**Kick-off: hand riveter for blind rivets**

Our trade-counter customers sell blind rivets to fitters, roofers and van builders, who ask for a cheap hand riveter to go with them. It is squeezed like pliers, with no air or battery. We plan 100,000 a year, at a factory cost of no more than 5 euros.

**Rivets**
- Sizes 2.4, 3.2, 4.0 and 4.8 mm to ISO 15977. Their mandrels are at most 1.55, 2.0, 2.45 and 2.95 mm thick.
- A usual 4.8 mm aluminium rivet breaks its mandrel at about 3.5 kN. That must take no more than 350 N at the middle of the grip. Some break at 4.5 kN; treat that as the working load.
- The strongest mandrel the standard allows breaks at 6.5 kN. Two hands may be used, but nothing may take a lasting set.
- Each full squeeze must pull the mandrel at least 4 mm, so that a few squeezes set a rivet.
- The spent stub must leave the tool by itself when the handles open.

**Size**
- Shut, no longer than 280 mm, to fit a tool bag.
- No thicker than 32 mm over everything, to work inside channels.
- It must reach a rivet 12 mm from an upright flange.
- No more than 550 g.

**Use**
- Everything needed to change rivet size, and any tool needed to replace worn gripping parts, travels on the riveter.
- The handles open by themselves in use, and can be kept shut for carrying.
- When a mandrel snaps, the handles must stop before the grips, or anything on them, meet.
- Life: 50,000 rivets at the working load, wear parts excepted.
- It lives in damp vans and on dusty sites, and is handled with greasy gloves.

Processes and suppliers are open.

## Design

**How much lever fits in the bag**

I start with the squeeze. 3,500 N from 350 N needs a ratio of 10 before friction. I allow about 13% for greased sliding faces, so I want at least 11.3. The middle of the grip can lie about 186 mm from the pivot in a 250 mm tool, so the short arm may be at most 186 / 11.3 = 16.5 mm.

It can't be very short either. The pivot pin stands beside the sleeve that pulls the mandrel, and their radii, 3.9 and 6.9 mm, already add up to 10.8. I take 14 mm. At the hard end of the stroke the arm is 14.1 mm, and 3,500 × 14.1 / 186 = 265 N before friction.

Two alternatives lose. Using the full 280 mm would bring the force down to about 230 N, but the hand would travel some 15 mm further for a saving nobody asked for. A compound linkage would also cut the force, at the price of a link and two more pins with their holes. The 5 euro limit rules that out while one lever is enough.

The lever swings 30.6 degrees and moves the sleeve 6.8 mm. Closing the jaws takes up to 2 mm of that, which leaves enough for the 4 mm of pull. The price is a wide opening, which I come back to below.

**One casting from rivet to hand**

The body joins the nose, the head and the fixed handle. Two pressed shells with a separate nose tube would put joints in the 4.5 kN path and add pieces. One die casting needs neither. Zinc would cast well, but it adds about 4 g per cm³. The tool weighs 470 g in aluminium, so 20 cm³ of zinc would use up the allowance, and the handle and head walls alone hold over 40. It is aluminium A380, powder coated, with bore, threads and seats machined. The pocket opens to the back of the head, so one slide cores pocket and bore.

Aluminium sets the pin size. The pivot carries the mandrel's pull plus the hand, about 4,840 N, on two walls that bosses make 4.4 mm thick. With a 7.85 mm pin that is 4,840 / (2 × 4.4 × 7.85) = 70 MPa, and 101 MPa at 6.5 kN. Without the bosses the walls would be 3.4 mm thick and bear 131 MPa there; a 6 mm pin would give 132 MPa even with them. Both are too near the alloy's yield of about 160, for the pin bears harder on the holes' inner edges.

The pin has a low head and a bought E-clip (DIN 6799, size 6). An ordinary M8 bolt and nut would add 12 mm to the 26 mm over the bosses and break the 32 mm limit. With pin and clip the tool is 30.2 mm thick.

The lever is a channel pressed from 2.5 mm C45 and hardened. Its cheeks end in a fork that lies in two notches of the sleeve. The fork's crowns have a 14 mm radius. Each carries 2,250 N on a line about 2.1 mm long, which gives about 1,680 MPa of contact pressure. With a 6 mm radius it would be 2,560, past the 2,200 or so at which hardened steel starts to yield. A rib in the casting carries the guide bore on between the cheeks, because the crowns' friction pushes the sleeve sideways.

**Biting, then letting go**

The sleeve is the jaw case. Inside its front a cone of 12 degrees per side closes two jaws on the mandrel, and the harder the pull, the harder they bite. With friction of 0.1, each jaw is pressed inward by 2,250 / tan 17.7° = 7 kN. Three jaws would centre thin mandrels better, but they mean another 100,000 pieces a year. A 6 degree cone would bite harder, but the jaws would need over 9 mm of travel to open far enough, more than the whole stroke.

Near the open end, the jaws meet a cone on the inner end of the nosepiece and stop while the case goes on. They slide back into the wide part of their cone, and the nosepiece and a wedge-faced pusher part them on flat 30 degree slopes. A thicker mandrel needs a wider gap, so its nosepiece reaches further in. The jaws open to 2.2, 2.4, 2.75 and 3.15 mm for the four sizes. Shut, they leave 1.2 mm, so the thinnest mandrel is still gripped.

The stub leaves through the pusher (3.6 mm), the jaw spring and a bored screw at the back of the case (4.5 mm). Funnels in pusher and screw keep it from catching.

Nosepieces are 16MnCr5, case hardened and nickel plated, with an M6 × 0.75 thread and a 10 mm hexagon. The hexagon's shoulder presses on the nose, 4,500 / 56 mm² = 80 MPa, so the thread carries no setting load. Three spares screw into a pad under the head.

**Making it for 5 euros**

The case would waste half its metal if turned: a 16 mm bar 53 mm long holds 10.7 cm³ and the piece about 5. I have it cold formed from C45, tapped, notched and hardened, and leave it unground. It runs with 0.25 mm of play in a 14 mm bore. Jaws and pusher are pressed from powder and sintered, which gives teeth and slopes without cutting. The case screw is cold headed.

The grips are moulded TPE, with guard horns against slipping gloves. The buffer is NBR, which stands grease. The wrench is stamped: its ring turns the nosepieces, its tab the case screw, and it stows in a slot of the fixed grip. A wire latch swings from that grip over the lever's tip. The opening spring is 2 mm wire, hung on a bought 3 mm semi-tubular rivet.

**Putting it together**

The fixed grip goes on the body, then the opening spring, held by its rivet. Jaws, pusher, jaw spring and screw go into the case from behind. The lever gets its buffer and then its grip, which traps the buffer's tail. The case is laid in the fork, and both go into the head half open, winding up the spring. Pivot pin and clip follow, then nosepieces, wrench and latch. The fork now keeps the case from turning or falling out, yet the jaws can still be changed through the back.

**Against the brief**

- Squeeze at 3.5 kN: 265 N before friction, an estimated 300 N greased. To be tested.
- No lasting set at 6.5 kN: missed in spots. The main sections hold: two hands' 560 N bend the handle in front of the stop lug to about 560 × 77 / 340 = 127 MPa, against the alloy's 160. But I expect the aluminium to yield locally at the root of the guide rib, the step behind the head and the foot of the stop lug. It may still yield at the edge of the pivot hole too, where I reckon the pin bears up to 1.6 times as hard as the average 101 MPa. The fork's crowns come close to first yield, and may pass it near the open end, where their line of contact is shorter. Before release the rib, the step and the lug's foot need more metal and rounder corners, the pivot holes a thicker pin, and the crowns a longer line of contact, from thicker cheeks and a wider case head. How much has to be worked out, within the 1.8 mm of thickness and 80 g still free. A tool loaded to 6.5 kN at both ends of the stroke must then show no set.
- Pull per squeeze: met. The 2.4 mm size is the worst, with about 4.8 mm left after the jaws close, against 4.
- Stub leaves by itself: to be tested; for the thickest mandrel the passage has 0.65 mm to spare, but the open jaws only 0.2.
- Length 251 mm of 280, thickness 30.2 mm of 32, mass 470 g of 550: met.
- Reach: met; the head's front is 10.5 mm from the nose's axis, and 12 are allowed.
- Size changes with what the tool carries, and a wrench on it for fitting new jaws: met.
- Opens by itself: to be tested. I estimate 610 N mm from the spring against 500 needed, a thin margin, and its wire is highly stressed when shut. How long it lasts at several squeezes a rivet has to be worked out before release.
- Kept shut for carrying: met, by the latch.
- Handles stop apart: to be tested. The buffer lands with about 13 mm between the grips and 8 at the stowed wrench's ring. That spares skin, not a whole finger left inside, and a two-handed squeeze squashes the buffer for a moment, which by itself could use up the gap at the ring. So the lever's cheeks have feet that land on the stop lug once the buffer has given 4 mm, with about 3 mm left at the ring and 7 between the grips. A taller lug would do the same, but the wrench slides out over it. Held there by two hands, the feet press about 900 N on 18 mm² of the lug, or 50 MPa; the blow comes on top, and snapping mandrels with two hands must show that lug and buffer bear it. The leaflet warns against fingers between the grips.
- 50,000 rivets: to be tested. I estimate some 300,000 for the case's notch roots. The casting's weak spots named above still need the same sum at 4.5 kN. The bite and life of the sintered jaws are unproved; they are the wear part.
- Damp and dust: to be tested; the steel parts we make are coated, plated or blackened, except the greased jaws and pusher.
- Greasy gloves: not shown. The grips need a TPE grade that stands grease, and their hold has to be tried with greased gloves.
- Cost: not costed; pieces and assembly must be priced against the 5 euros before tools are ordered. The single casting, the single lever, the sintered jaws and the unground fits serve it.

The changes this list calls for are not in the model yet: it still has the rib, the step and the lug's foot without more metal and rounder corners, and the thinner pivot pin and cheeks and narrower case head.

One weakness has no target. Fully open, the grips span about 145 mm, wider than a hand, so a full stroke starts with two hands or with the handle pushed against something. A swing of 30.6 degrees at 186 mm costs 99 mm of hand travel. This stays open: a short arm of 16.5 mm would save about 15 mm of it, but use up the 350 N. We must ask the buyer whether a two-handed start will do for a tool squeezed like pliers.

design.py (build123d, millimetres) builds the pieces and their assembly, and ends with product, the parts list, where each made piece names the folder of its shop programs. Its other words: bodies: what moves as one, the first standing still; joins: how the copies of a body hold; joints: a tree, each at 0 in the pose drawn; after: joints that move first; holds_by: the pair that keeps a setting, or hand, or load; flexible: thin and springy; stops: copies that meet at the end of a range; loops: pins that close a linkage; followers: pushed along until they touch; springs: their two ends; order: each copy with the way it comes from, and how far; show: about six seconds of the product at work; stands: false if it is held, hung or bolted down; set: formed after fitting; along: threaded on before the wire is fixed; yearly: how many are made in a year; spec: the ratings, loads, sizes and flows of such a product.

FILE: design.py
"""Body, lever, grips and buffer share one origin: x = 0 on the nose's axis, y = 0 level with the pivot, z = 0 on the middle plane.
Outlines are lists of corners (x, y, radius); profiles of round pieces are lists of (r, z)."""

from math import asin, atan2, cos, degrees, hypot, radians, sin, sqrt, tan

from build123d import *


# Body
HEAD_HALF, HEAD_FRONT, HEAD_TOP, HEAD_BOTTOM, HEAD_END = 12, -10.5, 26.8, -23, 65
HEAD_ROUND, HEAD_RAMP, BODY_EDGE, DRAFT = 8, 3.5, 1.5, 1.5
HANDLE_HALF, HANDLE_INNER, LUG_TOP, TAIL_ROOT = 9.5, -20, -15.5, (128, -32.3)
HANDLE_END, TAIL_HALF, TAIL_OUTER = 236, 8, -26  # the handle's tail inside its grip
BODY_OUTLINE = [(-14, HEAD_TOP, 0), (-14, -6, 0), (12, HEAD_BOTTOM, 2), (78, HEAD_BOTTOM, 40), (101, -29.7, 80), (*TAIL_ROOT, 100),
                (HANDLE_END, TAIL_OUTER, 2), (HANDLE_END, HANDLE_INNER, 2), (134, HANDLE_INNER, 0.8), (133, LUG_TOP, 1.6), (125.5, LUG_TOP, 1.6),
                (122.5, HANDLE_INNER, 0.8), (102, -16.5, 100), (77, -7.5, 60), (15, HEAD_TOP, 4)]
NOSE_D, NOSE_TIP_D, NOSE_CONE, NOSE_END, NOSE_BLEND = 20, 14.5, -37, -43.5, 1
PAD_FACE, PAD_WIDTH, SPARE_X, SPARE_PITCH = -25.2, 15, 31.7, 15.8
SPARES_X = [SPARE_X + k * SPARE_PITCH for k in range(3)]
PIVOT, PIVOT_HOLE, BOSS_FACE, BOSS_D = (14, 0), 8, 13, 20  # bosses thicken the walls round the pivot
RIVET_AT, RIVET_HOLE = (24.3, -13.4), 3.1
GUIDE_D, GUIDE_FLOOR = 14, -36.5  # bore for the jaw case
POCKET_FLOOR, POCKET_CORNER = -18, 0.8
POCKETS = [([(-8, 8.3, 3.5), (66, 8.3, 3.5)], 1),  # corners (x, z, radius) and draft of the room for fork and spring
           ([(55, 5, 2), (67, 5, 3), (74, 2.2, 5), (126, 1.7, 1.2)], 2.5),  # groove in the handle up to the rib under the lug
           ([(132, 1.7, 1.2), (231, 3, 2)], 2.5)]  # groove in the tail
FLOOR_OUTLINE = [(-14, -3.5, 0), (2, -14, 3), (11, -14, 2), (14, POCKET_FLOOR, 2), (76, POCKET_FLOOR, 40), (101, -25.7, 80),
                 (128, -28.5, 100), (HANDLE_END, -22.5, 0)]
RIB_HALF, RIB_DRAFT, RIB_EDGE, RIB_ROOTS, GUIDE_TOP, FOOT_X = 5.1, 2, 0.5, (2, 0.5), -4, 40
RIBS = [[(6, POCKET_FLOOR - 1, 0), (6, GUIDE_TOP, 0), (10.5, GUIDE_TOP, 1.5), (17.5, POCKET_FLOOR - 1, 0)],  # carries the bore on between the lever's cheeks
        [(FOOT_X - 0.1, POCKET_FLOOR - 1, 0), (FOOT_X + 0.1, POCKET_FLOOR + 2.5, 0.8), (FOOT_X + 2.5, POCKET_FLOOR + 2.5, 0.8), (FOOT_X + 3.5, POCKET_FLOOR - 1, 0)]]  # seats the opening spring

# Lever and buffer
SHEET, LEVER_HALF, LEVER_BEND = 2.5, 8, 3.75
BACK_ROOT, BACK_ANGLE, LEVER_END = (128, 16), 9.5, 234
LEVER_BACK = [(-10, 17.3, 0), (38, 17.3, 20), (62, 24.5, 50), (92, 17.2, 90), (*BACK_ROOT, 60)]
EDGE_ROOT, EDGE_TIP = (140, 4.7), (LEVER_END, 27.5)
FORK_AT, FORK_R, HEEL_AT, HEEL_R = (0, -2.5), 14, (0.5, 0), 6  # the fork's crown lifts the jaw case, its heel pushes it back; both run in grease
CROWN_SWEEP, FORK_EDGE, FORK_NECK, HEEL_NECK = (-5, 30), (1, 0.8), (2.2, 4), (3.8, 2)  # degrees; then run and radius of the corners beside the arcs
FORK_BEVEL = 0.4  # coined on the fork's inner edges, to clear the roots of the case's notches
WEB_FRONT = 20.5
CHEEK_OUTLINE = [(WEB_FRONT, 14, 3), (WEB_FRONT, 45, 0), (LEVER_END, 45, 0), (*EDGE_TIP, 0), (*EDGE_ROOT, 80), (108, 1, 120), (67, 6.8, 25),
                 (38, -1.7, 15), (22.5, -2.3, 8), (17, -7.4, 7), (8.5, -9.3, 4)]  # it clears the spring's coil and rounds the pivot
STOP_FOOT = [(119, 9, 0), (119, 2.8, 0), (126.3, 3.6, 3), (127, -5.75, 1), (133.5, -5.15, 1), (134.2, 4.4, 3), (139.5, 5.2, 0), (139.5, 9, 0)]  # on each cheek; lands flat on the lug once the buffer has given 4 mm
BUFFER_TIP, BUFFER_R, BUFFER_FLAT, BUFFER_ROOT, BUFFER_EDGE = (130, -7.5), 2, 4.5, (123, 139.5), 0.8
BUFFER_END, PEG_X, PEG_D, PEG_SQUEEZE = 156, 146, 4, 0.4  # the buffer's tail and its peg in the lever's back

# Grips
GRIP_DRAFT, GRIP_EDGE, GRIP_END, FIXED_GRIP_HALF, LEVER_GRIP_HALF = 6, 3.5, 240, 10.5, 9.6
MOUTH_EDGE, END_EDGE, SEAM = 0.9, 1.5, (0.15, 0.4)  # the seam: height and width of the bead along the parting
GRIP_SQUEEZE, PINCH, CORE_DRAFT, CORE_FRONT, LEVER_GRIP_WAY = 0.25, 0.2, 0.55, 110, 11.5
BARB, BARB_LENGTH, BARB_HALF, HANDLE_BARB_X, LEVER_BARB_X = 0.8, 5, 2, 180, 200  # barbs snap into seats in the grips and keep them on
FIXED_MOUTH = Plane((131, -34, 0), z_dir=Vector(1, 0).rotate(Axis.Z, -30))
LEVER_MOUTH = Plane((143, 2.7, 0), z_dir=Vector(1, 0).rotate(Axis.Z, 35))
SCALLOP_AT, SCALLOP_STEP, SCALLOP_FALL, SCALLOP_R = Vector(183, -33.2), Vector(20.5, 0.7), Vector(8.5, 3.5), 6
SCALLOPS = [(p.X, p.Y, SCALLOP_R) for k in range(3) for p in (SCALLOP_AT + k * SCALLOP_STEP, SCALLOP_AT + k * SCALLOP_STEP + SCALLOP_FALL)]
SHEATH_X, SHEATH_TOP = 186.5, -10.4
FIXED_GRIP_OUTLINE = [(120, -35.2, 0), (150, -33.5, 40), (171, -31.7, 12), *SCALLOPS, (GRIP_END, -28.5, 0), (GRIP_END, -13.3, 0),
                      (208, SHEATH_TOP, 40), (SHEATH_X, SHEATH_TOP, 4.8), (SHEATH_X, -17.5, 0.5), (120, -18.2, 0)]
LEVER_GRIP_OUTLINE = [(120, -1.1, 0), (178, 8.8, 200), (241.3, 27.2, 4.8), (238.5, 41, 4.8), (215, 33.8, 60), (120, 17.2, 0)]
FIXED_HORN = [(147.5, -27, 2.4), (154, -47, 2.6), (159, -46.3, 2.6), (169, -27, 2.4)]
LEVER_HORN = [(148.5, 16, 2.4), (154, 38.3, 2.6), (159, 39.2, 2.6), (174, 20.3, 2.4)]
FIXED_HORN_SIDE = Plane((157, -47, 4.5), z_dir=(0, -0.28, 1))
LEVER_HORN_SIDE = Plane((156, 40, 4.5), z_dir=(-0.035, 0.21, 1))
HORN_EDGE, HORN_BLEND = 1.5, 4
HOLLOW_DEPTH, HOLLOW_HALF, HOLLOW_RAMP, FIXED_HOLLOW_X, LEVER_HOLLOW_X = 4.5, 4.5, 30, 157.5, 159  # a low dent under each horn, ramped so that the warm grip is blown off its core

# Latch
LATCH_AT, LATCH_ANGLE, LATCH_LENGTH, LATCH_WIRE, LATCH_BEND = (231.5, -6), 102, 43, 1.8, 3
LATCH_NARROW, LATCH_WIDE, LATCH_JOG, LATCH_GAP, LATCH_SWING = 6, 11.2, (9, 17.5), 0.5, (-146, 37)
EYE_HALF, EYE_R, EYE_HOLE, SEAT_R = 3.5, 4, 2.1, 2.5

# Wrench
WRENCH_AT, WRENCH_SHEET, WRENCH_BEND, CRANK, CRANK_X, CRANK_ANGLE = (151, -15.5), 1.5, 2.5, 2.8, 17, 20
RING_R, NECK_HALF, SHANK_HALF = 8.5, 3.8, 5.8
RING_HEX, TAB_HALF, WRENCH_LENGTH, PILOT_X, PILOT_D = 10.2, 4.8, 60, 42, 3  # the ring fits the nosepieces, the tab the case screw
TAB_X = SHEATH_X - WRENCH_AT[0]

# Nosepieces for blind rivets to ISO 15977: bore, length behind the seat, and the cone's diameters at foot and tip
NOSEPIECES = {"2.4": (1.8, 8.1, 8.6, 6.5), "3.2": (2.2, 8.5, 8.6, 6.5), "4.0": (2.7, 9.3, 9.4, 7), "4.8": (3.2, 10.2, 9.4, 8.2)}
HEX, HEX_HEIGHT, NOSEPIECE_HEIGHT = 10, 2.5, 6.5
NOSE_THREAD, NOSE_PITCH, NOSE_THREAD_LENGTH, NOSE_RELIEF, STEM_D = 6, 0.75, 6.6, (6.2, 1), 4.8  # M6 x 0.75; its neck lies in a counterbore

# Jaw case, jaws, pusher, spring and screw
CASE_D, CASE_HEAD_D, CASE_LENGTH, CASE_BORE, CASE_MOUTH_D, CASE_FLATS = 13.75, 16, 53, 9, 5.5, 10.7
CASE_TAP_DEPTH, CASE_RELIEF, FORK_PLAY, STROKE_OPEN = 9.5, (10.3, 2), 0.15, 6.2
NOTCH_ROOT, SHOULDER_HALF, SHOULDER_SLOPE = 0.5, 3.5, 30  # beside the crown's track, the shoulder slopes away from the lever's neck
CONE, SPREADER = 12, 30  # degrees: the case's greased cone off its axis; the slopes that spread the jaws off square
JAW_TIP, JAW_HIGH, JAW_LENGTH, JAW_OUT, JAW_LIFT = 2.15, 3.45, 13, 2.2, 4.8  # heights over the flat at tip and back; shut, the tip stands out of the case
JAW_RELIEF = 0.25  # the back is rounder than the cone, so that it bears on its middle
SKIRT, SKIRT_OUT, SKIRT_SLOPE, JAW_ENDS, JAW_CORNERS = 0.9, 0.1, 25, (0.15, 0.25), (1.7, 2.9)  # a skirt round the jaw spares the press a feather edge; set-back and radii of its ends
JAW_STATIONS = [(JAW_TIP - JAW_RELIEF, 0), (JAW_HIGH - JAW_RELIEF, (JAW_HIGH - JAW_TIP) / tan(radians(CONE))), (JAW_HIGH - JAW_RELIEF, JAW_LENGTH)]
GROOVE_R, GROOVE_DEPTH, TEETH, FIRST_TOOTH, TOOTH_PITCH, TOOTH_DEPTH, TOOTH_FACE = 1.8, 0.6, 10, 1.9, 0.65, 0.3, 10  # sharp saw teeth; their steep faces look to the back
PASSAGE, PASSAGE_MOUTH, PUSHER_D, PUSHER_LENGTH, PUSHER_LAND = 3.6, (4.3, 1.2, 2.5), 8.8, 12, 0.3
SPRING_WIRE, SPRING_D, SPRING_COILS, SPRING_FREE = 0.9, 8.2, 12, 39
SCREW_THREAD, SCREW_PITCH, SCREW_LENGTH, SCREW_HEAD_D, SCREW_HEAD, SCREW_SLOT = 10, 1, 7.5, 14, 3, (1.8, 1.8)  # M10 x 1
SCREW_BORE, FUNNEL_D, FUNNEL_DEPTH = 4.5, 7, 2.5
CASE_FRONT = GUIDE_FLOOR + STROKE_OPEN
NOTCH = [HEEL_AT[1] - HEEL_R - FORK_PLAY - CASE_FRONT, FORK_AT[1] + FORK_R + FORK_PLAY - CASE_FRONT]
CONE_FROM, CONE_TO = ((d / 2 - JAW_TIP) / tan(radians(CONE)) - JAW_OUT for d in (CASE_MOUTH_D, CASE_BORE))
SLOPE = tan(radians(SPREADER))
JAW_Y = CASE_FRONT - JAW_OUT
PUSHER_Y = JAW_Y + JAW_LENGTH - (JAW_HIGH - PUSHER_LAND) * SLOPE
SPRING_Y, SCREW_Y = PUSHER_Y + PUSHER_LENGTH, CASE_FRONT + CASE_LENGTH
SPRING_FITTED = SCREW_Y - SCREW_LENGTH - SPRING_Y

# Pins
PIN_D, PIN_HEAD_D, PIN_HEAD, RIVET_HEAD_D, RIVET_HEAD = 7.85, 11.2, 1.5, 5.5, 1.2
CLIP_D, CLIP_GROOVE, CLIP_SHEET, GROOVE_WIDTH, CLIP_PLAY, PIN_END = 12, 6, 0.7, 0.75, 0.4, 1.5  # E-clip DIN 6799 size 6
RIVET_D, RIVET_SET_D, RIVET_SET = 3, 4.5, 0.6
PIN_GRIP = 2 * BOSS_FACE + CLIP_PLAY
PIN_LENGTH = PIN_GRIP + GROOVE_WIDTH + PIN_END

# Opening spring, wound up by COIL_PRELOAD degrees. Its legs end in feet that cross the middle plane, so that the coil hangs square on the rivet:
# one lies in the corner of the pocket's floor and rib, the other slides under the lever's back
COIL_WIRE, COIL_R, COIL_PITCH, COIL_TURNS, COIL_Z, COIL_PRELOAD = 2, 5.5, 2.05, 5, 7, 75
UPPER_LEG, LEG_ANGLE, FOOT_BEND, LOWER_FOOT, UPPER_FOOT = 48, 35.5, 3, 11, 6
COIL_AT = (RIVET_AT[0], RIVET_AT[1] + COIL_R - COIL_WIRE / 2 - RIVET_D / 2)
FOOT_AT = Vector(FOOT_X - COIL_WIRE / 2, POCKET_FLOOR + COIL_WIRE / 2) - Vector(COIL_AT)
LOWER_LEG = sqrt(FOOT_AT.length**2 - COIL_R**2)
COIL_TILT = degrees(atan2(FOOT_AT.Y, FOOT_AT.X) + atan2(COIL_R, LOWER_LEG))
COIL_ANGLE = 360 * COIL_TURNS + 180 - LEG_ANGLE
COIL_HEIGHT = COIL_PITCH * COIL_ANGLE / 360
LOWER_PATH = [Vector(0, -COIL_R, 0), Vector(LOWER_LEG, -COIL_R, 0), Vector(LOWER_LEG, -COIL_R, -LOWER_FOOT)]
UPPER_PATH = [Vector(x, COIL_R, z - COIL_HEIGHT).rotate(Axis.Z, LEG_ANGLE) for x, z in ((0, 0), (UPPER_LEG, 0), (UPPER_LEG, UPPER_FOOT))]

# Swing of the lever, from the buffer on the lug to the jaw case on the floor of its bore
ARM, REACH = hypot(PIVOT[0] - FORK_AT[0], FORK_AT[1]), hypot(BUFFER_TIP[0] - PIVOT[0], BUFFER_TIP[1])
ARM_ANGLE = degrees(asin(FORK_AT[1] / ARM))
OPEN = ARM_ANGLE - degrees(asin((FORK_AT[1] - STROKE_OPEN) / ARM))
SHUT = degrees(asin((LUG_TOP + BUFFER_R) / REACH) - asin(BUFFER_TIP[1] / REACH))
STROKE_SHUT = ARM * sin(radians(ARM_ANGLE - SHUT)) - FORK_AT[1]


def outline(corners):
    """The face inside corners (x, y, radius)."""
    with BuildSketch() as sketch:
        with BuildLine():
            FilletPolyline([c[:2] for c in corners], radius=[c[2] for c in corners], close=True)
        make_face()
    face = sketch.face()
    return face if face.normal_at().Z > 0 else -face


def mirrored(corners):
    """The corners of one side, and those of the other."""
    return corners + [(x, -y, r) for x, y, r in reversed(corners)]


def drafted(corners, height, angle):
    """An outline that rises from the middle plane with draft."""
    with BuildPart() as part:
        extrude(outline(corners), height)
        draft(part.faces().filter_by(lambda f: abs(f.normal_at().Z) < 0.5), Plane.XY, angle)
    return part.part


def turned(profile):
    with BuildPart() as part:
        with BuildSketch(Plane.XZ):
            Polygon(*profile)
        revolve(axis=Axis.Z)
    return part.part


def across(y):
    """The plane square to the nose's axis at y, facing the back of the head."""
    return Plane((0, y, 0), x_dir=(1, 0, 0), z_dir=(0, 1, 0))


def between(a, b, x):
    """The height at x of the line through a and b."""
    return a[1] + (x - a[0]) * (b[1] - a[1]) / (b[0] - a[0])


def barb(x, y):
    """Corners of a saw tooth under the edge at (x, y): square toward the head, a ramp toward the tail."""
    return [(x, y + 2, 0), (x, y - BARB, 0), (x + BARB_LENGTH, y + 2 * BARB, 0)]


def make_body_blank():
    """The outside of the body."""
    with BuildPart() as body:
        add(drafted(BODY_OUTLINE, HEAD_HALF + 1, DRAFT))
        with BuildSketch(Plane.XZ):  # round front, thick head, and a handle that thins toward its end
            add(outline([(HEAD_FRONT, 0, 0), (HEAD_FRONT + HEAD_HALF * tan(radians(DRAFT)), HEAD_HALF, HEAD_ROUND), (HEAD_END, HEAD_HALF, 3),
                         (HEAD_END + HEAD_RAMP, HANDLE_HALF, BODY_EDGE), (HANDLE_END + 1, TAIL_HALF, 0), (HANDLE_END + 1, 0, 0)]))
        extrude(amount=-NOSE_END, both=True, mode=Mode.INTERSECT)
        side = body.faces().filter_by(lambda f: abs(f.normal_at().Y) < 1e-6 and f.normal_at().Z > 0.1)
        fillet(side.edges().filter_by(Axis.Y, reverse=True), BODY_EDGE)
        with BuildSketch(across(0)):  # nose tube
            Circle(NOSE_D / 2)
        extrude(amount=NOSE_CONE + 1)
        with BuildSketch(across(HEAD_BOTTOM + 0.5)):  # pad for the spare nosepieces
            with Locations((SPARES_X[1], 0)):
                SlotCenterToCenter(2 * SPARE_PITCH, PAD_WIDTH + 0.6)
        extrude(amount=PAD_FACE - HEAD_BOTTOM - 0.5, taper=30)
        split(bisect_by=Plane.XY)
        fillet(body.edges().filter_by(GeomType.ELLIPSE).sort_by(SortBy.LENGTH)[-1], NOSE_BLEND)
        for y, radius in ((PAD_FACE, 1), (HEAD_BOTTOM, BODY_EDGE)):  # the pad's rim and root
            level = body.edges().filter_by_position(Axis.Y, y - 0.3, y + 0.3).filter_by_position(Axis.Z, 1, PAD_WIDTH / 2 + 0.5)
            fillet(level.filter_by_position(Axis.X, SPARES_X[0] - PAD_WIDTH / 2, SPARES_X[-1] + PAD_WIDTH / 2), radius)
        add(drafted(barb(HANDLE_BARB_X, between(TAIL_ROOT, (HANDLE_END, TAIL_OUTER), HANDLE_BARB_X)), BARB_HALF, DRAFT))
        with BuildSketch(Plane.XY.offset(HEAD_HALF - 0.5)):  # boss round the pivot
            with Locations(PIVOT):
                Circle(BOSS_D / 2)
        extrude(amount=BOSS_FACE - HEAD_HALF + 0.5, taper=30)
        mirror(about=Plane.XY)
        with BuildSketch():  # cone of the nose
            add(outline([(0, NOSE_CONE + 1, 0), (0, NOSE_END, 0), (NOSE_TIP_D / 2, NOSE_END, 1), (NOSE_D / 2, NOSE_CONE, 4), (NOSE_D / 2, NOSE_CONE + 1, 0)]))
        revolve(axis=Axis.Y)
    return body.part


def make_pockets(top=HEAD_TOP + 1):
    """All that is cored out of the body from its back."""
    with BuildPart() as pockets:
        for plan, angle in POCKETS:
            with BuildPart() as pocket:
                extrude(across(NOSE_END) * outline(mirrored(plan)), top - NOSE_END)
                extrude(outline([*FLOOR_OUTLINE, (HANDLE_END, top, 0), (FLOOR_OUTLINE[0][0], top, 0)]), HEAD_HALF, both=True, mode=Mode.INTERSECT)
                draft(pocket.faces().filter_by(lambda f: abs(f.normal_at().Y) < 1e-6), across(POCKET_FLOOR), -angle)
                walls = pocket.faces().filter_by(lambda f: f.bounding_box().max.Y > 0)
                fillet(walls.edges().filter_by(lambda e: e.bounding_box().max.Y < 0), POCKET_CORNER)
        for corners, root in zip(RIBS, RIB_ROOTS):
            with BuildPart(mode=Mode.SUBTRACT) as rib:
                extrude(outline(corners), RIB_HALF, both=True)
                draft(rib.faces().filter_by(Plane.XY), across(POCKET_FLOOR), RIB_DRAFT)
                fillet(rib.faces().filter_by(lambda f: abs(f.normal_at().Z) > 0.9).edges().filter_by(lambda e: e.center().Y > POCKET_FLOOR - 0.5), RIB_EDGE)
            fillet(pockets.edges(Select.NEW), root)
    return pockets.part


def make_body():
    with BuildPart() as body:
        add(make_body_blank())
        add(make_pockets(), mode=Mode.SUBTRACT)
        with BuildSketch(across(GUIDE_FLOOR)):
            Circle(GUIDE_D / 2)
        extrude(amount=-GUIDE_FLOOR, mode=Mode.SUBTRACT)
        with Locations([Pos(x, y) * Rot(X=90) for x, y in ((0, NOSE_END), *((x, PAD_FACE) for x in SPARES_X))]):  # threads for the nosepieces
            CounterBoreHole(NOSE_THREAD / 2, NOSE_RELIEF[0] / 2, NOSE_RELIEF[1], POCKET_FLOOR + 1 - PAD_FACE)
        with Locations(PIVOT):
            Hole(PIVOT_HOLE / 2)
        with Locations(RIVET_AT):
            Hole(RIVET_HOLE / 2)
    return body.part


def back_y(x):
    """The back of the lever's tail."""
    return BACK_ROOT[1] + (x - BACK_ROOT[0]) * tan(radians(BACK_ANGLE))


def edge_y(x):
    """The open edge of the lever's tail."""
    return between(EDGE_ROOT, EDGE_TIP, x)


def half_width(x):
    """The lever's tail narrows, so that the core of its grip has draft."""
    return LEVER_HALF - (x - BACK_ROOT[0]) * tan(radians(CORE_DRAFT))


def on_back(x):
    """The plane of the lever's back at x."""
    return Plane((x, back_y(x), 0), z_dir=Vector(0, 1).rotate(Axis.Z, BACK_ANGLE))

def make_channel(inset):
    """The lever's form as a solid, longer and deeper than the lever: inset 0 is its outside, SHEET its inside."""
    front, end = LEVER_BACK[0][0], LEVER_END + 10
    with BuildPart() as form:
        with BuildSketch():
            add(outline([*LEVER_BACK, (end, back_y(end), 0), (end, -20, 0), (front, -20, 0)]))
            offset(amount=-inset, kind=Kind.INTERSECTION)
        extrude(amount=LEVER_HALF + 1, both=True)
        with BuildSketch(Plane.XZ):
            add(outline(mirrored([(front, LEVER_HALF - inset, 0), (BACK_ROOT[0], LEVER_HALF - inset, 1000), (end, half_width(end) - inset, 0)])))
        extrude(amount=50, both=True, mode=Mode.INTERSECT)
        fillet(form.edges().filter_by(lambda e: e.center().Y > 0 and abs(e.tangent_at().X) > 0.5), LEVER_BEND + SHEET - inset)
    return form.part


def crown(place, radius, first, last):
    """Corners of an arc about place that bears on a level face all through the lever's swing, with the corners before and after it."""
    start, end = CROWN_SWEEP
    spots = [(start, -first[0], first[1]), (start, radius * tan(radians(end - start) / 2), radius), (end, *last)]
    return [(*tuple((place * Rot(Z=-angle) * Pos(run, radius)).position)[:2], r) for angle, run, r in spots]

def make_bevels(cheek):
    """What is coined off the inner edges of the fork, as far as the jaw case reaches."""
    rim = Plane.XY.offset(LEVER_HALF - SHEET + FORK_BEVEL)
    with BuildPart() as bevels:
        with Locations(rim):
            Box(CASE_HEAD_D, 2 * FORK_R, 3 * FORK_BEVEL)
        with BuildPart(mode=Mode.SUBTRACT) as fork:
            extrude(rim * cheek, 1.5 * FORK_BEVEL, both=True)
            draft(fork.faces().filter_by(Plane.XY, reverse=True), rim, -45)
        mirror(about=Plane.XY)
    return bevels.part


def make_lever():
    fork = crown(Pos(HEEL_AT) * Rot(Z=180), HEEL_R, HEEL_NECK, FORK_EDGE) + crown(Pos(FORK_AT), FORK_R, FORK_EDGE, FORK_NECK)
    with BuildPart() as lever:
        add(make_channel(0))
        add(make_channel(SHEET), mode=Mode.SUBTRACT)
        with BuildSketch():  # the cheeks, which end in the fork
            add([outline(fork + CHEEK_OUTLINE), outline(STOP_FOOT), outline(barb(LEVER_BARB_X, edge_y(LEVER_BARB_X)))])
        extrude(amount=LEVER_HALF + 1, both=True, mode=Mode.INTERSECT)
        add(make_bevels(outline(fork + CHEEK_OUTLINE)), mode=Mode.SUBTRACT)
        with Locations(PIVOT):
            Hole(PIVOT_HOLE / 2)
        with Locations(on_back(PEG_X)):
            Hole(PEG_D / 2, SHEET + 1)
    return lever.part


def make_buffer():
    with BuildPart() as buffer:
        with BuildSketch():
            with Locations(Pos(BUFFER_TIP) * Rot(Z=-SHUT)):  # its tip lands flat on the lug
                SlotCenterToCenter(BUFFER_FLAT, 2 * BUFFER_R)
            Polygon((BUFFER_ROOT[0], BACK_ROOT[1]), BUFFER_TIP, (BUFFER_ROOT[1], back_y(BUFFER_ROOT[1])))
            make_hull()
        extrude(amount=half_width(BUFFER_TIP[0]) - SHEET + GRIP_SQUEEZE / 2, both=True)
        chamfer(buffer.faces().filter_by(Plane.XY).edges().filter_by(lambda e: e.center().Y < BACK_ROOT[1] - 1), BUFFER_EDGE)
        with BuildSketch():  # its tail
            Polygon(*[(x, edge_y(x)) for x in (BUFFER_TIP[0], BUFFER_END)], *[(x, back_y(x)) for x in (BUFFER_END, BUFFER_TIP[0])])
        extrude(amount=LEVER_HALF, both=True)
        add(make_channel(SHEET - GRIP_SQUEEZE), mode=Mode.INTERSECT)
        with BuildSketch(on_back(PEG_X)):
            Circle((PEG_D + PEG_SQUEEZE) / 2)
        extrude(amount=-SHEET - 1)
    return buffer.part


def make_sleeve(corners, half, horn, horn_side, mouth, square_end=False):
    """A solid grip with its guard horn, which thins toward the tip."""
    with BuildPart() as guard:
        add(drafted(horn, half + 1, GRIP_DRAFT))
        split(bisect_by=horn_side, keep=Keep.BOTTOM)
        fillet(guard.faces().sort_by(Axis.Z)[-1].edges(), HORN_EDGE)
    with BuildPart() as sleeve:
        add(drafted(corners, half, GRIP_DRAFT))
        rim = sleeve.faces().sort_by(Axis.Z)[-1].edges().sort_by(Axis.X)[1:]
        fillet(rim[:-1] if square_end else rim, GRIP_EDGE)
        if square_end:
            fillet(sleeve.faces().sort_by(Axis.X)[-1].edges().sort_by(Axis.Z)[1:], END_EDGE)
        add(guard.part)
        fillet(sleeve.edges(Select.NEW).filter_by(lambda e: e.center().Z > 0.1), HORN_BLEND)
        split(bisect_by=mouth)
        fillet(sleeve.faces().filter_by(mouth).edges().sort_by(Axis.Z)[1:], MOUTH_EDGE)
        with BuildSketch():  # the seam
            with BuildLine():
                for edge in sleeve.faces().sort_by(Axis.Z)[0].edges():
                    if edge.geom_type == GeomType.LINE:
                        Line(edge @ 0, edge @ 1)
                    else:
                        ThreePointArc(edge @ 0, edge @ 0.5, edge @ 1)
            make_face()
            offset(amount=SEAM[0], kind=Kind.INTERSECTION)
        extrude(amount=SEAM[1] / 2, dir=(0, 0, 1))
        split(bisect_by=mouth)
        mirror(about=Plane.XY)
    return sleeve.part


def make_hollow():
    """The dent that cores out a horn: x toward the tail, y into the horn."""
    rise, ramp = HOLLOW_DEPTH + 2, tan(radians(HOLLOW_RAMP))
    with BuildPart() as hollow:
        extrude(outline([(-1 - rise / ramp, -2, 0), (-1, HOLLOW_DEPTH, 3), (2, HOLLOW_DEPTH, 2.5), (2 + rise * ramp, -2, 0)]), HOLLOW_HALF, both=True)
        fillet(hollow.faces().filter_by(Plane.XY).edges().filter_by(lambda e: e.center().Y > -1), 2)
    return hollow.part


def make_handle_socket():
    """The room for the fixed handle in its grip."""
    with BuildPart() as socket:
        for x in (CORE_FRONT, HANDLE_END):
            outer = between(TAIL_ROOT, (HANDLE_END, TAIL_OUTER), x)
            half = between((HEAD_END, HANDLE_HALF), (HANDLE_END, TAIL_HALF), x) - GRIP_SQUEEZE
            with BuildSketch(Plane.YZ.offset(x)):
                add(outline(mirrored([(outer + GRIP_SQUEEZE, half, BODY_EDGE), (HANDLE_INNER - GRIP_SQUEEZE, half, BODY_EDGE)])))
        loft()
        extrude(outline(barb(HANDLE_BARB_X, between(TAIL_ROOT, (HANDLE_END, TAIL_OUTER), HANDLE_BARB_X))), BARB_HALF, both=True)  # the barb's seat
        add(Pos(FIXED_HOLLOW_X, between(TAIL_ROOT, (HANDLE_END, TAIL_OUTER), FIXED_HOLLOW_X)) * Rot(X=180) * make_hollow())
    return socket.part


def make_lever_socket():
    """The room for the lever in its grip."""
    with BuildPart() as socket:
        for x in (CORE_FRONT, LEVER_END):
            half = half_width(x) - GRIP_SQUEEZE
            with BuildSketch(Plane.YZ.offset(x)):
                add(outline(mirrored([(edge_y(x) + GRIP_SQUEEZE, half, 0.3), (back_y(x) - GRIP_SQUEEZE, half, 2 * SHEET)])))
        loft()
        extrude(outline(barb(LEVER_BARB_X, edge_y(LEVER_BARB_X))), half_width(LEVER_BARB_X), both=True)  # the barbs' seat
        add(Pos(LEVER_HOLLOW_X, back_y(LEVER_HOLLOW_X)) * Rot(Z=BACK_ANGLE) * make_hollow())
    return socket.part


def make_wrench_slot():
    """The tapering slot that pinches the wrench's tab."""
    end = WRENCH_AT[0] + WRENCH_LENGTH + 1
    with BuildPart() as slot:
        with BuildSketch(Plane.YZ.offset(end)):
            with Locations((WRENCH_AT[1], 0)):
                Rectangle(WRENCH_SHEET - PINCH, 2 * TAB_HALF - PINCH)
        extrude(amount=SHEATH_X - 1 - end, taper=-CORE_DRAFT)
    return slot.part


def make_fixed_grip():
    with BuildPart() as grip:
        add(make_sleeve(FIXED_GRIP_OUTLINE, FIXED_GRIP_HALF, FIXED_HORN, FIXED_HORN_SIDE, FIXED_MOUTH, square_end=True))
        with BuildSketch(Pos(LATCH_AT)):  # eye for the latch
            add(outline([(-2 * EYE_R, -9, 0), (1.5 * EYE_R, -9, 0), (EYE_R, EYE_R, EYE_R - 0.5), (-EYE_R - 1, EYE_R, EYE_R - 0.5)]))
        extrude(amount=EYE_HALF, both=True, taper=GRIP_DRAFT)
        with Locations(LATCH_AT):
            Hole(EYE_HOLE / 2)
        add([make_handle_socket(), make_wrench_slot()], mode=Mode.SUBTRACT)
    return grip.part


def make_lever_grip():
    with BuildPart() as grip:
        add(make_sleeve(LEVER_GRIP_OUTLINE, LEVER_GRIP_HALF, LEVER_HORN, LEVER_HORN_SIDE, LEVER_MOUTH))
        add(make_lever_socket(), mode=Mode.SUBTRACT)
        with Locations(Pos(LATCH_AT) * Rot(Z=LATCH_ANGLE) * Pos(LATCH_LENGTH - LATCH_WIRE / 2 + SEAT_R, 0)):  # seat for the latch
            Hole(SEAT_R)
    return grip.part


def latch_corners():
    """The wire's centre line in its own plane: x from the hinge to the crossbar, y along the hinge."""
    side = [(0, LATCH_GAP), (0, LATCH_NARROW), (LATCH_JOG[0], LATCH_NARROW), (LATCH_JOG[1], LATCH_WIDE), (LATCH_LENGTH, LATCH_WIDE)]
    return side + [(x, -y) for x, y in reversed(side)]


def make_latch():
    with BuildPart() as latch:
        with BuildLine() as path:
            FilletPolyline(latch_corners(), radius=LATCH_BEND)
        with BuildSketch(Plane.XZ.offset(-LATCH_GAP)):
            Circle(LATCH_WIRE / 2)
        sweep(path=path.line)
    return latch.part


def wrench_side(stretch=0):
    """One side of the wrench, its ring at the origin; stretch lengthens the crank for the flat blank."""
    return [(-RING_R, RING_R, RING_R - 0.1), (3.5, RING_R, RING_R - 0.1), (8.2, NECK_HALF, 2), (14, SHANK_HALF, 5),
            (TAB_X - 3 + stretch, SHANK_HALF, 2), (TAB_X + stretch, TAB_HALF, 2), (WRENCH_LENGTH + stretch, TAB_HALF, 1)]


def make_wrench():
    with BuildPart() as wrench:
        with BuildSketch(Plane.XZ):  # the cranked strip
            with BuildLine():
                FilletPolyline((-RING_R - 1, CRANK), (CRANK_X, CRANK), (CRANK_X + CRANK / tan(radians(CRANK_ANGLE)), 0), (WRENCH_LENGTH + 1, 0),
                               radius=WRENCH_BEND + WRENCH_SHEET / 2)
                offset(amount=WRENCH_SHEET / 2)
            make_face()
        extrude(amount=RING_R + 1, both=True)
        with BuildSketch():
            add(outline(mirrored(wrench_side())))
            RegularPolygon(RING_HEX / 2, 6, major_radius=False, mode=Mode.SUBTRACT)
            with Locations((PILOT_X, 0)):
                Circle(PILOT_D / 2, mode=Mode.SUBTRACT)
        extrude(amount=2 * CRANK, both=True, mode=Mode.INTERSECT)
    return wrench.part


def rolled_blank(thread, pitch):
    """Radius of the plain shank next to a rolled thread."""
    return (thread - 0.65 * pitch) / 2


def nosepiece_profile(size):
    """A nosepiece before it is trimmed, threaded and drilled: seat at z = 0, tip below, and above the cone that spreads the jaws."""
    bore, length, foot, tip = NOSEPIECES[size]
    corner, neck, land = HEX / sqrt(3), rolled_blank(NOSE_THREAD, NOSE_PITCH), bore / 2 + 0.1
    return [(0, -NOSEPIECE_HEIGHT), (tip / 2 - 0.3, -NOSEPIECE_HEIGHT), (tip / 2, 0.3 - NOSEPIECE_HEIGHT), (foot / 2, -HEX_HEIGHT), (HEX / 2, -HEX_HEIGHT),
            (corner, 0.4 - HEX_HEIGHT), (corner, 0), (neck, 0), (neck, NOSE_THREAD_LENGTH), (STEM_D / 2, NOSE_THREAD_LENGTH + 0.4),
            (STEM_D / 2, length - (STEM_D / 2 - land) * SLOPE), (land, length), (0, length)]


def make_nosepiece(size):
    with BuildPart() as nosepiece:
        add(turned(nosepiece_profile(size)))
        with BuildSketch(Plane.XY.offset(NOSE_PITCH)):
            Circle(NOSE_THREAD / 2)
        extrude(amount=NOSE_THREAD_LENGTH - NOSE_PITCH)
        with BuildSketch():
            RegularPolygon(HEX / 2, 6, major_radius=False)
        extrude(amount=20, both=True, mode=Mode.INTERSECT)
        Hole(NOSEPIECES[size][0] / 2)  # takes the mandrel of that rivet
    return nosepiece.part


def case_profile():
    """Outside of the jaw case, its front at z = 0."""
    return [(0, 0), (CASE_D / 2 - 1, 0), (CASE_D / 2, 1), (CASE_D / 2, NOTCH[1] - 1.5), (CASE_HEAD_D / 2, NOTCH[1] - 0.5),
            (CASE_HEAD_D / 2, CASE_LENGTH - 0.5), (CASE_HEAD_D / 2 - 0.5, CASE_LENGTH)]


def notch_corners():
    """A notch for the fork, seen from the side: x along the case, y across it."""
    rise = (CASE_HEAD_D - SHOULDER_HALF) * tan(radians(SHOULDER_SLOPE))
    return mirrored([(NOTCH[0], CASE_HEAD_D, 0), (NOTCH[1] + rise, CASE_HEAD_D, 0), (NOTCH[1], SHOULDER_HALF, 0)])


def make_jaw_case():
    with BuildPart() as case:
        add(turned([(CASE_MOUTH_D / 2, 0), *case_profile()[1:], (CASE_BORE / 2, CASE_LENGTH), (CASE_BORE / 2, CONE_TO), (CASE_MOUTH_D / 2, CONE_FROM)]))
        with Locations((0, 0, CASE_LENGTH)):  # thread for the case screw, and room for its neck
            CounterBoreHole(SCREW_THREAD / 2, CASE_RELIEF[0] / 2, CASE_RELIEF[1], CASE_TAP_DEPTH)
        with BuildPart(mode=Mode.SUBTRACT) as notches:
            extrude(Plane.ZX.offset(CASE_FLATS / 2) * outline(notch_corners()), CASE_D)
            fillet(notches.faces().sort_by(Axis.Y)[0].edges(), NOTCH_ROOT)
            mirror(about=Plane.XZ)
    return case.part


def jaw_plan():
    """The jaw's outline, seen square to its flat."""
    (tip, _), (back, shoulder), _ = JAW_STATIONS
    side = [(JAW_ENDS[0], tip + SKIRT_OUT, JAW_CORNERS[0]), (shoulder, back + SKIRT_OUT, 5), (JAW_LENGTH - JAW_ENDS[1], back + SKIRT_OUT, JAW_CORNERS[1])]
    return Plane(origin=(0, 0, 0), x_dir=(0, 0, 1), z_dir=(1, 0, 0)) * outline(mirrored(side))


def make_jaw():
    """Its flat at x = 0, its tip at z = 0."""
    root, face, rise = GROOVE_R + TOOTH_DEPTH, TOOTH_DEPTH * tan(radians(TOOTH_FACE)), tan(radians(SKIRT_SLOPE))
    teeth = [(r, FIRST_TOOTH + k * TOOTH_PITCH + z) for k in range(TEETH) for r, z in ((GROOVE_R, 0), (root, face))]
    with BuildPart() as jaw:
        for r, z in JAW_STATIONS:  # the skirt
            with BuildSketch(Plane.XY.offset(z)):
                add(outline([(SKIRT + (r + SKIRT_OUT) * rise, 0, 0), *mirrored([(SKIRT - rise, r + SKIRT_OUT + 1, 0), (0, r + SKIRT_OUT + 1, 0)])]))
        loft(ruled=True)
        with Locations((JAW_RELIEF, 0)):  # the back
            add(turned([(0, 0), *JAW_STATIONS, (0, JAW_LENGTH)]))
        with BuildSketch(Plane.XZ):  # flat slopes at both ends: the nosepiece and the pusher wedge the jaws apart on them
            Polygon((0, JAW_TIP * SLOPE), (JAW_TIP, 0), (JAW_HIGH + 1, 0), (JAW_HIGH + 1, JAW_LENGTH + SLOPE), (0, JAW_LENGTH - JAW_HIGH * SLOPE))
        extrude(amount=JAW_HIGH, both=True, mode=Mode.INTERSECT)
        extrude(jaw_plan(), JAW_HIGH + 1, both=True, mode=Mode.INTERSECT)
        with Locations((GROOVE_DEPTH - GROOVE_R, 0)):
            add(turned([(0, 0), (root, 0), (root, FIRST_TOOTH - TOOTH_PITCH + face), *teeth, (root, JAW_LENGTH), (0, JAW_LENGTH)]), mode=Mode.SUBTRACT)
    return jaw.part


def make_passage():
    """The way through the pusher for the mandrel, with a funnel at its mouth."""
    mouth, start, end = PASSAGE_MOUTH
    return turned([(0, -10), (mouth / 2, -10), (mouth / 2, start), (PASSAGE / 2, end), (PASSAGE / 2, PUSHER_LENGTH + 10), (0, PUSHER_LENGTH + 10)])


def make_jaw_pusher():
    """The ridge of its two-faced wedge at z = 0."""
    r = PUSHER_D / 2
    heel = (r - 2 * PUSHER_LAND) * SLOPE
    with BuildPart() as pusher:
        Cylinder(r, PUSHER_LENGTH, align=(Align.CENTER, Align.CENTER, Align.MIN))
        with BuildSketch(Plane.XZ):
            Polygon((PUSHER_LAND, 0), (r + 1, 0), (r + 1, heel), (r - PUSHER_LAND, heel))
            mirror(about=Plane.YZ)
        extrude(amount=r + 1, both=True, mode=Mode.SUBTRACT)
        add(make_passage(), mode=Mode.SUBTRACT)
    return pusher.part


def screw_profile():
    """The case screw before it is pierced, slotted and threaded: the head's underside at z = 0, and in its tip a funnel for the spent mandrel."""
    neck, head = rolled_blank(SCREW_THREAD, SCREW_PITCH), SCREW_HEAD_D / 2
    return [(0, FUNNEL_DEPTH - SCREW_LENGTH), (SCREW_BORE / 2, FUNNEL_DEPTH - SCREW_LENGTH), (FUNNEL_D / 2, -SCREW_LENGTH), (neck, -SCREW_LENGTH), (neck, 0),
            (head, 0), (head, SCREW_HEAD - 0.5), (head - 0.5, SCREW_HEAD), (0, SCREW_HEAD)]


def make_case_screw():
    with BuildPart() as screw:
        add(turned(screw_profile()))
        with BuildSketch(Plane.XY.offset(-SCREW_LENGTH)):
            Circle(SCREW_THREAD / 2)
            Circle(FUNNEL_D / 2 + 0.5, mode=Mode.SUBTRACT)
        extrude(amount=SCREW_LENGTH - SCREW_PITCH)
        with Locations((0, 0, SCREW_HEAD)):
            Box(SCREW_HEAD_D + 1, SCREW_SLOT[0], 2 * SCREW_SLOT[1], mode=Mode.SUBTRACT)
        Hole(SCREW_BORE / 2)  # lets the spent mandrel out
    return screw.part


def make_jaw_spring():
    with BuildPart() as spring:
        with BuildSketch():
            Circle(SPRING_D / 2)
            Circle(SPRING_D / 2 - SPRING_WIRE, mode=Mode.SUBTRACT)
        extrude(amount=SPRING_FITTED)
    return spring.part

def make_opening_spring():
    with BuildPart() as spring:
        with BuildSketch(Plane.XY.offset(COIL_WIRE / 2)):  # the close-wound coils
            Circle(COIL_R + COIL_WIRE / 2)
            Circle(COIL_R - COIL_WIRE / 2, mode=Mode.SUBTRACT)
        extrude(amount=-COIL_HEIGHT - COIL_WIRE)
        for corners in (LOWER_PATH, UPPER_PATH):
            with BuildLine() as leg:
                FilletPolyline(corners, radius=FOOT_BEND)
            with BuildSketch(Plane(corners[0], z_dir=corners[1] - corners[0])):
                Circle(COIL_WIRE / 2 - 0.01)
            sweep(path=leg.line)
    return spring.part


def pin_profile():
    """The pivot pin before it is grooved: the head's underside at z = 0."""
    shank, head = PIN_D / 2, PIN_HEAD_D / 2
    return [(0, -PIN_LENGTH), (shank - 0.5, -PIN_LENGTH), (shank, 0.5 - PIN_LENGTH), (shank, 0), (head, 0), (head, PIN_HEAD - 0.4), (head - 0.4, PIN_HEAD), (0, PIN_HEAD)]

def make_pivot_pin():
    with BuildPart() as pin:
        add(turned(pin_profile()))
        with BuildSketch(Plane.XY.offset(-PIN_GRIP)):
            Circle(PIN_D)
            Circle(CLIP_GROOVE / 2, mode=Mode.SUBTRACT)
        extrude(amount=-GROOVE_WIDTH, mode=Mode.SUBTRACT)
    return pin.part


def make_pivot_clip():
    with BuildPart() as clip:
        with BuildSketch():
            Circle(CLIP_D / 2)
            Circle(CLIP_GROOVE / 2, mode=Mode.SUBTRACT)
            Rectangle(CLIP_D, 0.88 * CLIP_GROOVE, align=(Align.MIN, Align.CENTER), mode=Mode.SUBTRACT)
        extrude(amount=CLIP_SHEET)
    return clip.part


def make_spring_rivet():
    """Semi-tubular rivet with its tail rolled over: the head's underside at z = 0."""
    tail, shank, head = -2 * HEAD_HALF, RIVET_D / 2, RIVET_HEAD_D / 2
    with BuildPart() as rivet:
        with BuildSketch(Plane.XZ):
            add(outline([(0, RIVET_HEAD, 0), (0, tail + 1, 0), (1, tail + 0.5, 0), (1, tail - RIVET_SET, 0.3), (RIVET_SET_D / 2, tail - RIVET_SET, 0.4),
                         (RIVET_SET_D / 2, tail, 0), (shank, tail, 0), (shank, 0, 0), (head, 0, 0), (head, 0.8, 0.4), (1.2, RIVET_HEAD, 4)]))
        revolve(axis=Axis.Z)
    return rivet.part


MID = PIN_LENGTH - BOSS_FACE
TOOL = Pos(0, 0, MID)
COIL = TOOL * Pos(*COIL_AT, COIL_Z) * Rot(Z=COIL_TILT)


def along_nose(x, y):
    """The place of a piece whose own Z points to the back of the head."""
    return TOOL * Pos(x, y) * Rot(X=-90)


if __name__ == "__main__":
    jaw = make_jaw()
    assembly = Compound(children=[
        TOOL * make_body(),  # Body-1
        TOOL * make_lever(),  # Lever-1
        TOOL * make_fixed_grip(),  # Fixed grip-1
        TOOL * make_lever_grip(),  # Lever grip-1
        TOOL * make_buffer(),  # Buffer-1
        TOOL * Pos(*PIVOT, BOSS_FACE) * make_pivot_pin(),  # Pivot pin-1
        TOOL * Pos(*PIVOT, BOSS_FACE - PIN_GRIP - CLIP_SHEET) * make_pivot_clip(),  # Pivot clip-1
        TOOL * Pos(*RIVET_AT, HEAD_HALF) * make_spring_rivet(),  # Spring rivet-1
        COIL * make_opening_spring(),  # Opening spring-1
        along_nose(0, CASE_FRONT) * make_jaw_case(),  # Jaw case-1
        *[along_nose(0, JAW_Y) * Rot(Z=turn) * jaw for turn in (0, 180)],  # Jaw
        along_nose(0, PUSHER_Y) * make_jaw_pusher(),  # Jaw pusher-1
        along_nose(0, SPRING_Y) * make_jaw_spring(),  # Jaw spring-1
        along_nose(0, SCREW_Y) * make_case_screw(),  # Case screw-1
        along_nose(0, NOSE_END) * make_nosepiece("3.2"),  # Nosepiece 3.2-1
        along_nose(SPARES_X[0], PAD_FACE) * make_nosepiece("2.4"),  # Nosepiece 2.4-1
        along_nose(SPARES_X[1], PAD_FACE) * make_nosepiece("4.0"),  # Nosepiece 4.0-1
        along_nose(SPARES_X[2], PAD_FACE) * make_nosepiece("4.8"),  # Nosepiece 4.8-1
        along_nose(*WRENCH_AT) * make_wrench(),  # Wrench-1
        TOOL * Pos(LATCH_AT) * Rot(Z=LATCH_ANGLE) * Rot(X=90) * make_latch(),  # Latch-1
    ])

TEAL, BLACK, UP, BACK = "#417f90 paint", "#26262c plastic", [0, 0, 1], [0, 1, 0]

product = {
    "name": "Hand riveter",
    "yearly": 100000,
    "pieces": {
        "Body": {"folder": "body", "material": "aluminium A380", "finish": TEAL},
        "Lever": {"folder": "lever", "material": "steel C45", "finish": TEAL},
        "Fixed grip": {"folder": "fixed_grip", "material": "TPE", "finish": BLACK},
        "Lever grip": {"folder": "lever_grip", "material": "TPE", "finish": BLACK},
        "Buffer": {"folder": "buffer", "material": "rubber NBR", "finish": "black rubber"},
        "Pivot pin": {"folder": "pivot_pin", "material": "bolt steel 23MnB4", "finish": "nickel"},
        "Pivot clip": {"bought": "DIN6799 6"},
        "Spring rivet": {"bought": "semi-tubular rivet 3 x 26, oval head, steel, grips 24", "material": "zinc steel", "finish": "zinc steel", "grams": 1.5, "set": True},
        "Opening spring": {"folder": "opening_spring", "material": "spring steel", "finish": "blackened steel"},
        "Jaw case": {"folder": "jaw_case", "material": "steel C45", "finish": "blackened steel",
                     "threads": [{"male": False, "d": SCREW_THREAD, "pitch": SCREW_PITCH, "from": [0, 0, CASE_LENGTH - CASE_RELIEF[1]], "to": [0, 0, CASE_LENGTH - CASE_TAP_DEPTH]}]},
        "Jaw": {"folder": "jaw", "material": "sintered steel", "finish": "steel"},
        "Jaw pusher": {"folder": "jaw_pusher", "material": "sintered steel", "finish": "steel"},
        "Jaw spring": {"folder": "jaw_spring", "material": "spring steel", "finish": "blackened steel"},
        "Case screw": {"folder": "case_screw", "material": "cold-heading steel C10C", "finish": "blackened steel",
                       "threads": [{"male": True, "d": SCREW_THREAD, "pitch": SCREW_PITCH, "from": [0, 0, -SCREW_PITCH], "to": [0, 0, -SCREW_LENGTH]}]},
        **{f"Nosepiece {size}": {"folder": "nosepiece_" + size.replace(".", ""), "material": "case-hardening steel 16MnCr5", "finish": "nickel",
                                 "threads": [{"male": True, "d": NOSE_THREAD, "pitch": NOSE_PITCH, "from": [0, 0, NOSE_PITCH], "to": [0, 0, NOSE_THREAD_LENGTH]}]}
           for size in NOSEPIECES},
        "Wrench": {"folder": "wrench", "material": "steel C45", "finish": "nickel"},
        "Latch": {"folder": "latch", "material": "spring steel", "finish": "nickel", "flexible": True},  # its legs are sprung over the eye
    },
    "bodies": {
        "frame": ["Body-1"],
        "lever": ["Lever-1", "Lever grip-1", "Buffer-1"],
        "case": ["Jaw case-1", "Case screw-1"],
        "rear jaw": ["Jaw-1"],
        "front jaw": ["Jaw-2"],
        "pusher": ["Jaw pusher-1"],
        "latch": ["Latch-1"],
    },
    "joins": [["Fixed grip-1", "Body-1", "press"], ["Lever grip-1", "Lever-1", "press"], ["Buffer-1", "Lever-1", "press"],
              ["Wrench-1", "Fixed grip-1", "press"],  # only pinched in its soft slot: it pulls out by hand
              ["Spring rivet-1", "Body-1", "stake"]],
    "joints": [
        {"name": "lever", "type": "hinge", "on": "frame", "moves": "lever", "at": [*PIVOT, MID], "axis": UP, "range": [SHUT, OPEN], "after": {"latch": LATCH_SWING[0]}},
        {"name": "pull", "type": "slide", "on": "frame", "moves": "case", "at": [0, CASE_FRONT, MID], "axis": BACK, "range": [-STROKE_OPEN, STROKE_SHUT]},
        *[{"name": name, "type": "slide", "on": "case", "moves": name, "at": [0, JAW_Y, MID], "axis": [side * sin(radians(CONE)), cos(radians(CONE)), 0], "range": [0, JAW_LIFT]}
          for name, side in (("rear jaw", 1), ("front jaw", -1))],
        {"name": "pusher", "type": "slide", "on": "case", "moves": "pusher", "at": [0, PUSHER_Y, MID], "axis": BACK, "range": [0, JAW_LIFT]},
        # hooked, the opening spring holds it in its seat; a squeeze frees it, and it then swings loose over the lever's tip
        {"name": "latch", "type": "hinge", "on": "frame", "moves": "latch", "at": [*LATCH_AT, MID], "axis": UP, "range": LATCH_SWING, "after": {"lever": SHUT}, "holds_by": "hand"},
    ],
    "loops": [{"between": ["case", "lever"], "type": "slot", "at": [*FORK_AT, MID], "axis": UP, "along": [1, 0, 0]}],  # the fork's crown, about its centre, under the shoulders of the notches
    "followers": [{"joint": "rear jaw", "between": ["Jaw-1", "Nosepiece 3.2-1"], "toward": -1},
                  {"joint": "front jaw", "between": ["Jaw-2", "Nosepiece 3.2-1"], "toward": -1},
                  {"joint": "pusher", "between": ["Jaw pusher-1", "Jaw-1"], "toward": -1}],
    "stops": [{"joint": "lever", "at": SHUT, "between": ["Buffer-1", "Body-1"]}, {"joint": "lever", "at": OPEN, "between": ["Jaw case-1", "Body-1"]},
              *[{"joint": "latch", "at": end, "between": ["Latch-1", grip]} for end, grip in zip(LATCH_SWING, ("Fixed grip-1", "Lever grip-1"))]],
    "springs": [{"copy": "Jaw spring-1", "from": ["pusher", [0, SPRING_Y, MID]], "to": ["case", [0, SPRING_Y + SPRING_FITTED, MID]]},
                # its upper foot is not fast to the lever, but slides under its back
                {"copy": "Opening spring-1", "from": ["frame", list((COIL * Pos(LOWER_PATH[-1])).position)], "to": ["lever", list((COIL * Pos(UPPER_PATH[-1])).position)]}],
    "order": [
        {"put": ["Body-1"]},
        {"put": ["Fixed grip-1"], "from": [1, 0, 0], "travel": 110},
        {"put": ["Opening spring-1"], "from": BACK, "travel": 50},
        {"put": ["Spring rivet-1"], "from": UP, "travel": 30},
        {"group": "puller", "steps": [
            {"put": ["Jaw case-1"]},
            {"put": ["Jaw-1"], "from": BACK, "travel": 55},
            {"put": ["Jaw-2"], "from": BACK, "travel": 55},
            {"put": ["Jaw pusher-1"], "from": BACK, "travel": 45},
            {"put": ["Jaw spring-1"], "from": BACK, "travel": 40},
            {"put": ["Case screw-1"], "from": BACK, "travel": 15}]},
        {"group": "handle", "steps": [
            {"put": ["Lever-1"]},
            {"put": ["Buffer-1"], "from": list(-on_back(PEG_X).z_dir), "travel": 25},
            {"put": ["Lever grip-1"], "from": list(Vector(1, 0).rotate(Axis.Z, LEVER_GRIP_WAY)), "travel": 110},
            {"put": ["@puller"], "from": [-1, 0, 0], "travel": 20}]},
        {"put": ["@handle"], "from": BACK, "travel": 60},  # it goes in half open, and winds the spring up as it is pressed home
        {"put": ["Pivot pin-1"], "from": UP, "travel": 30},
        {"put": ["Pivot clip-1"], "from": [-1, 0, 0], "travel": 12},
        {"put": [f"Nosepiece {size}-1" for size in NOSEPIECES], "from": [0, -1, 0], "travel": 15},
        {"put": ["Wrench-1"], "path": [[-26, 0, 0], [0, 0, 25]]},
        {"put": ["Latch-1"], "from": [1, 0, 0], "travel": 25},
    ],
    "show": [{"move": {"lever": SHUT}, "seconds": 0.4}, {"move": {"latch": LATCH_SWING[0]}, "seconds": 0.8},
             {"move": {"lever": OPEN}, "seconds": 1}, {"move": {"lever": SHUT}, "seconds": 1.2},
             {"move": {"lever": OPEN}, "seconds": 0.8}, {"move": {"lever": SHUT}, "seconds": 1},
             {"move": {"latch": 0}, "seconds": 0.7}, {"move": {"lever": 0}, "seconds": 0.3}],
    "stands": False,
    "spec": {"size": [250, None, None], "grams": 470,
             "work": [{"drive": "lever", "by": "hand", "out": "pull", "travel": 6.8, "newtons": 4500}],  # a 4.8 mm aluminium rivet
             "loads": [{"joint": "lever", "newtons": 560}]},  # two hands on the strongest mandrel that ISO 15977 allows, 6500 N
}
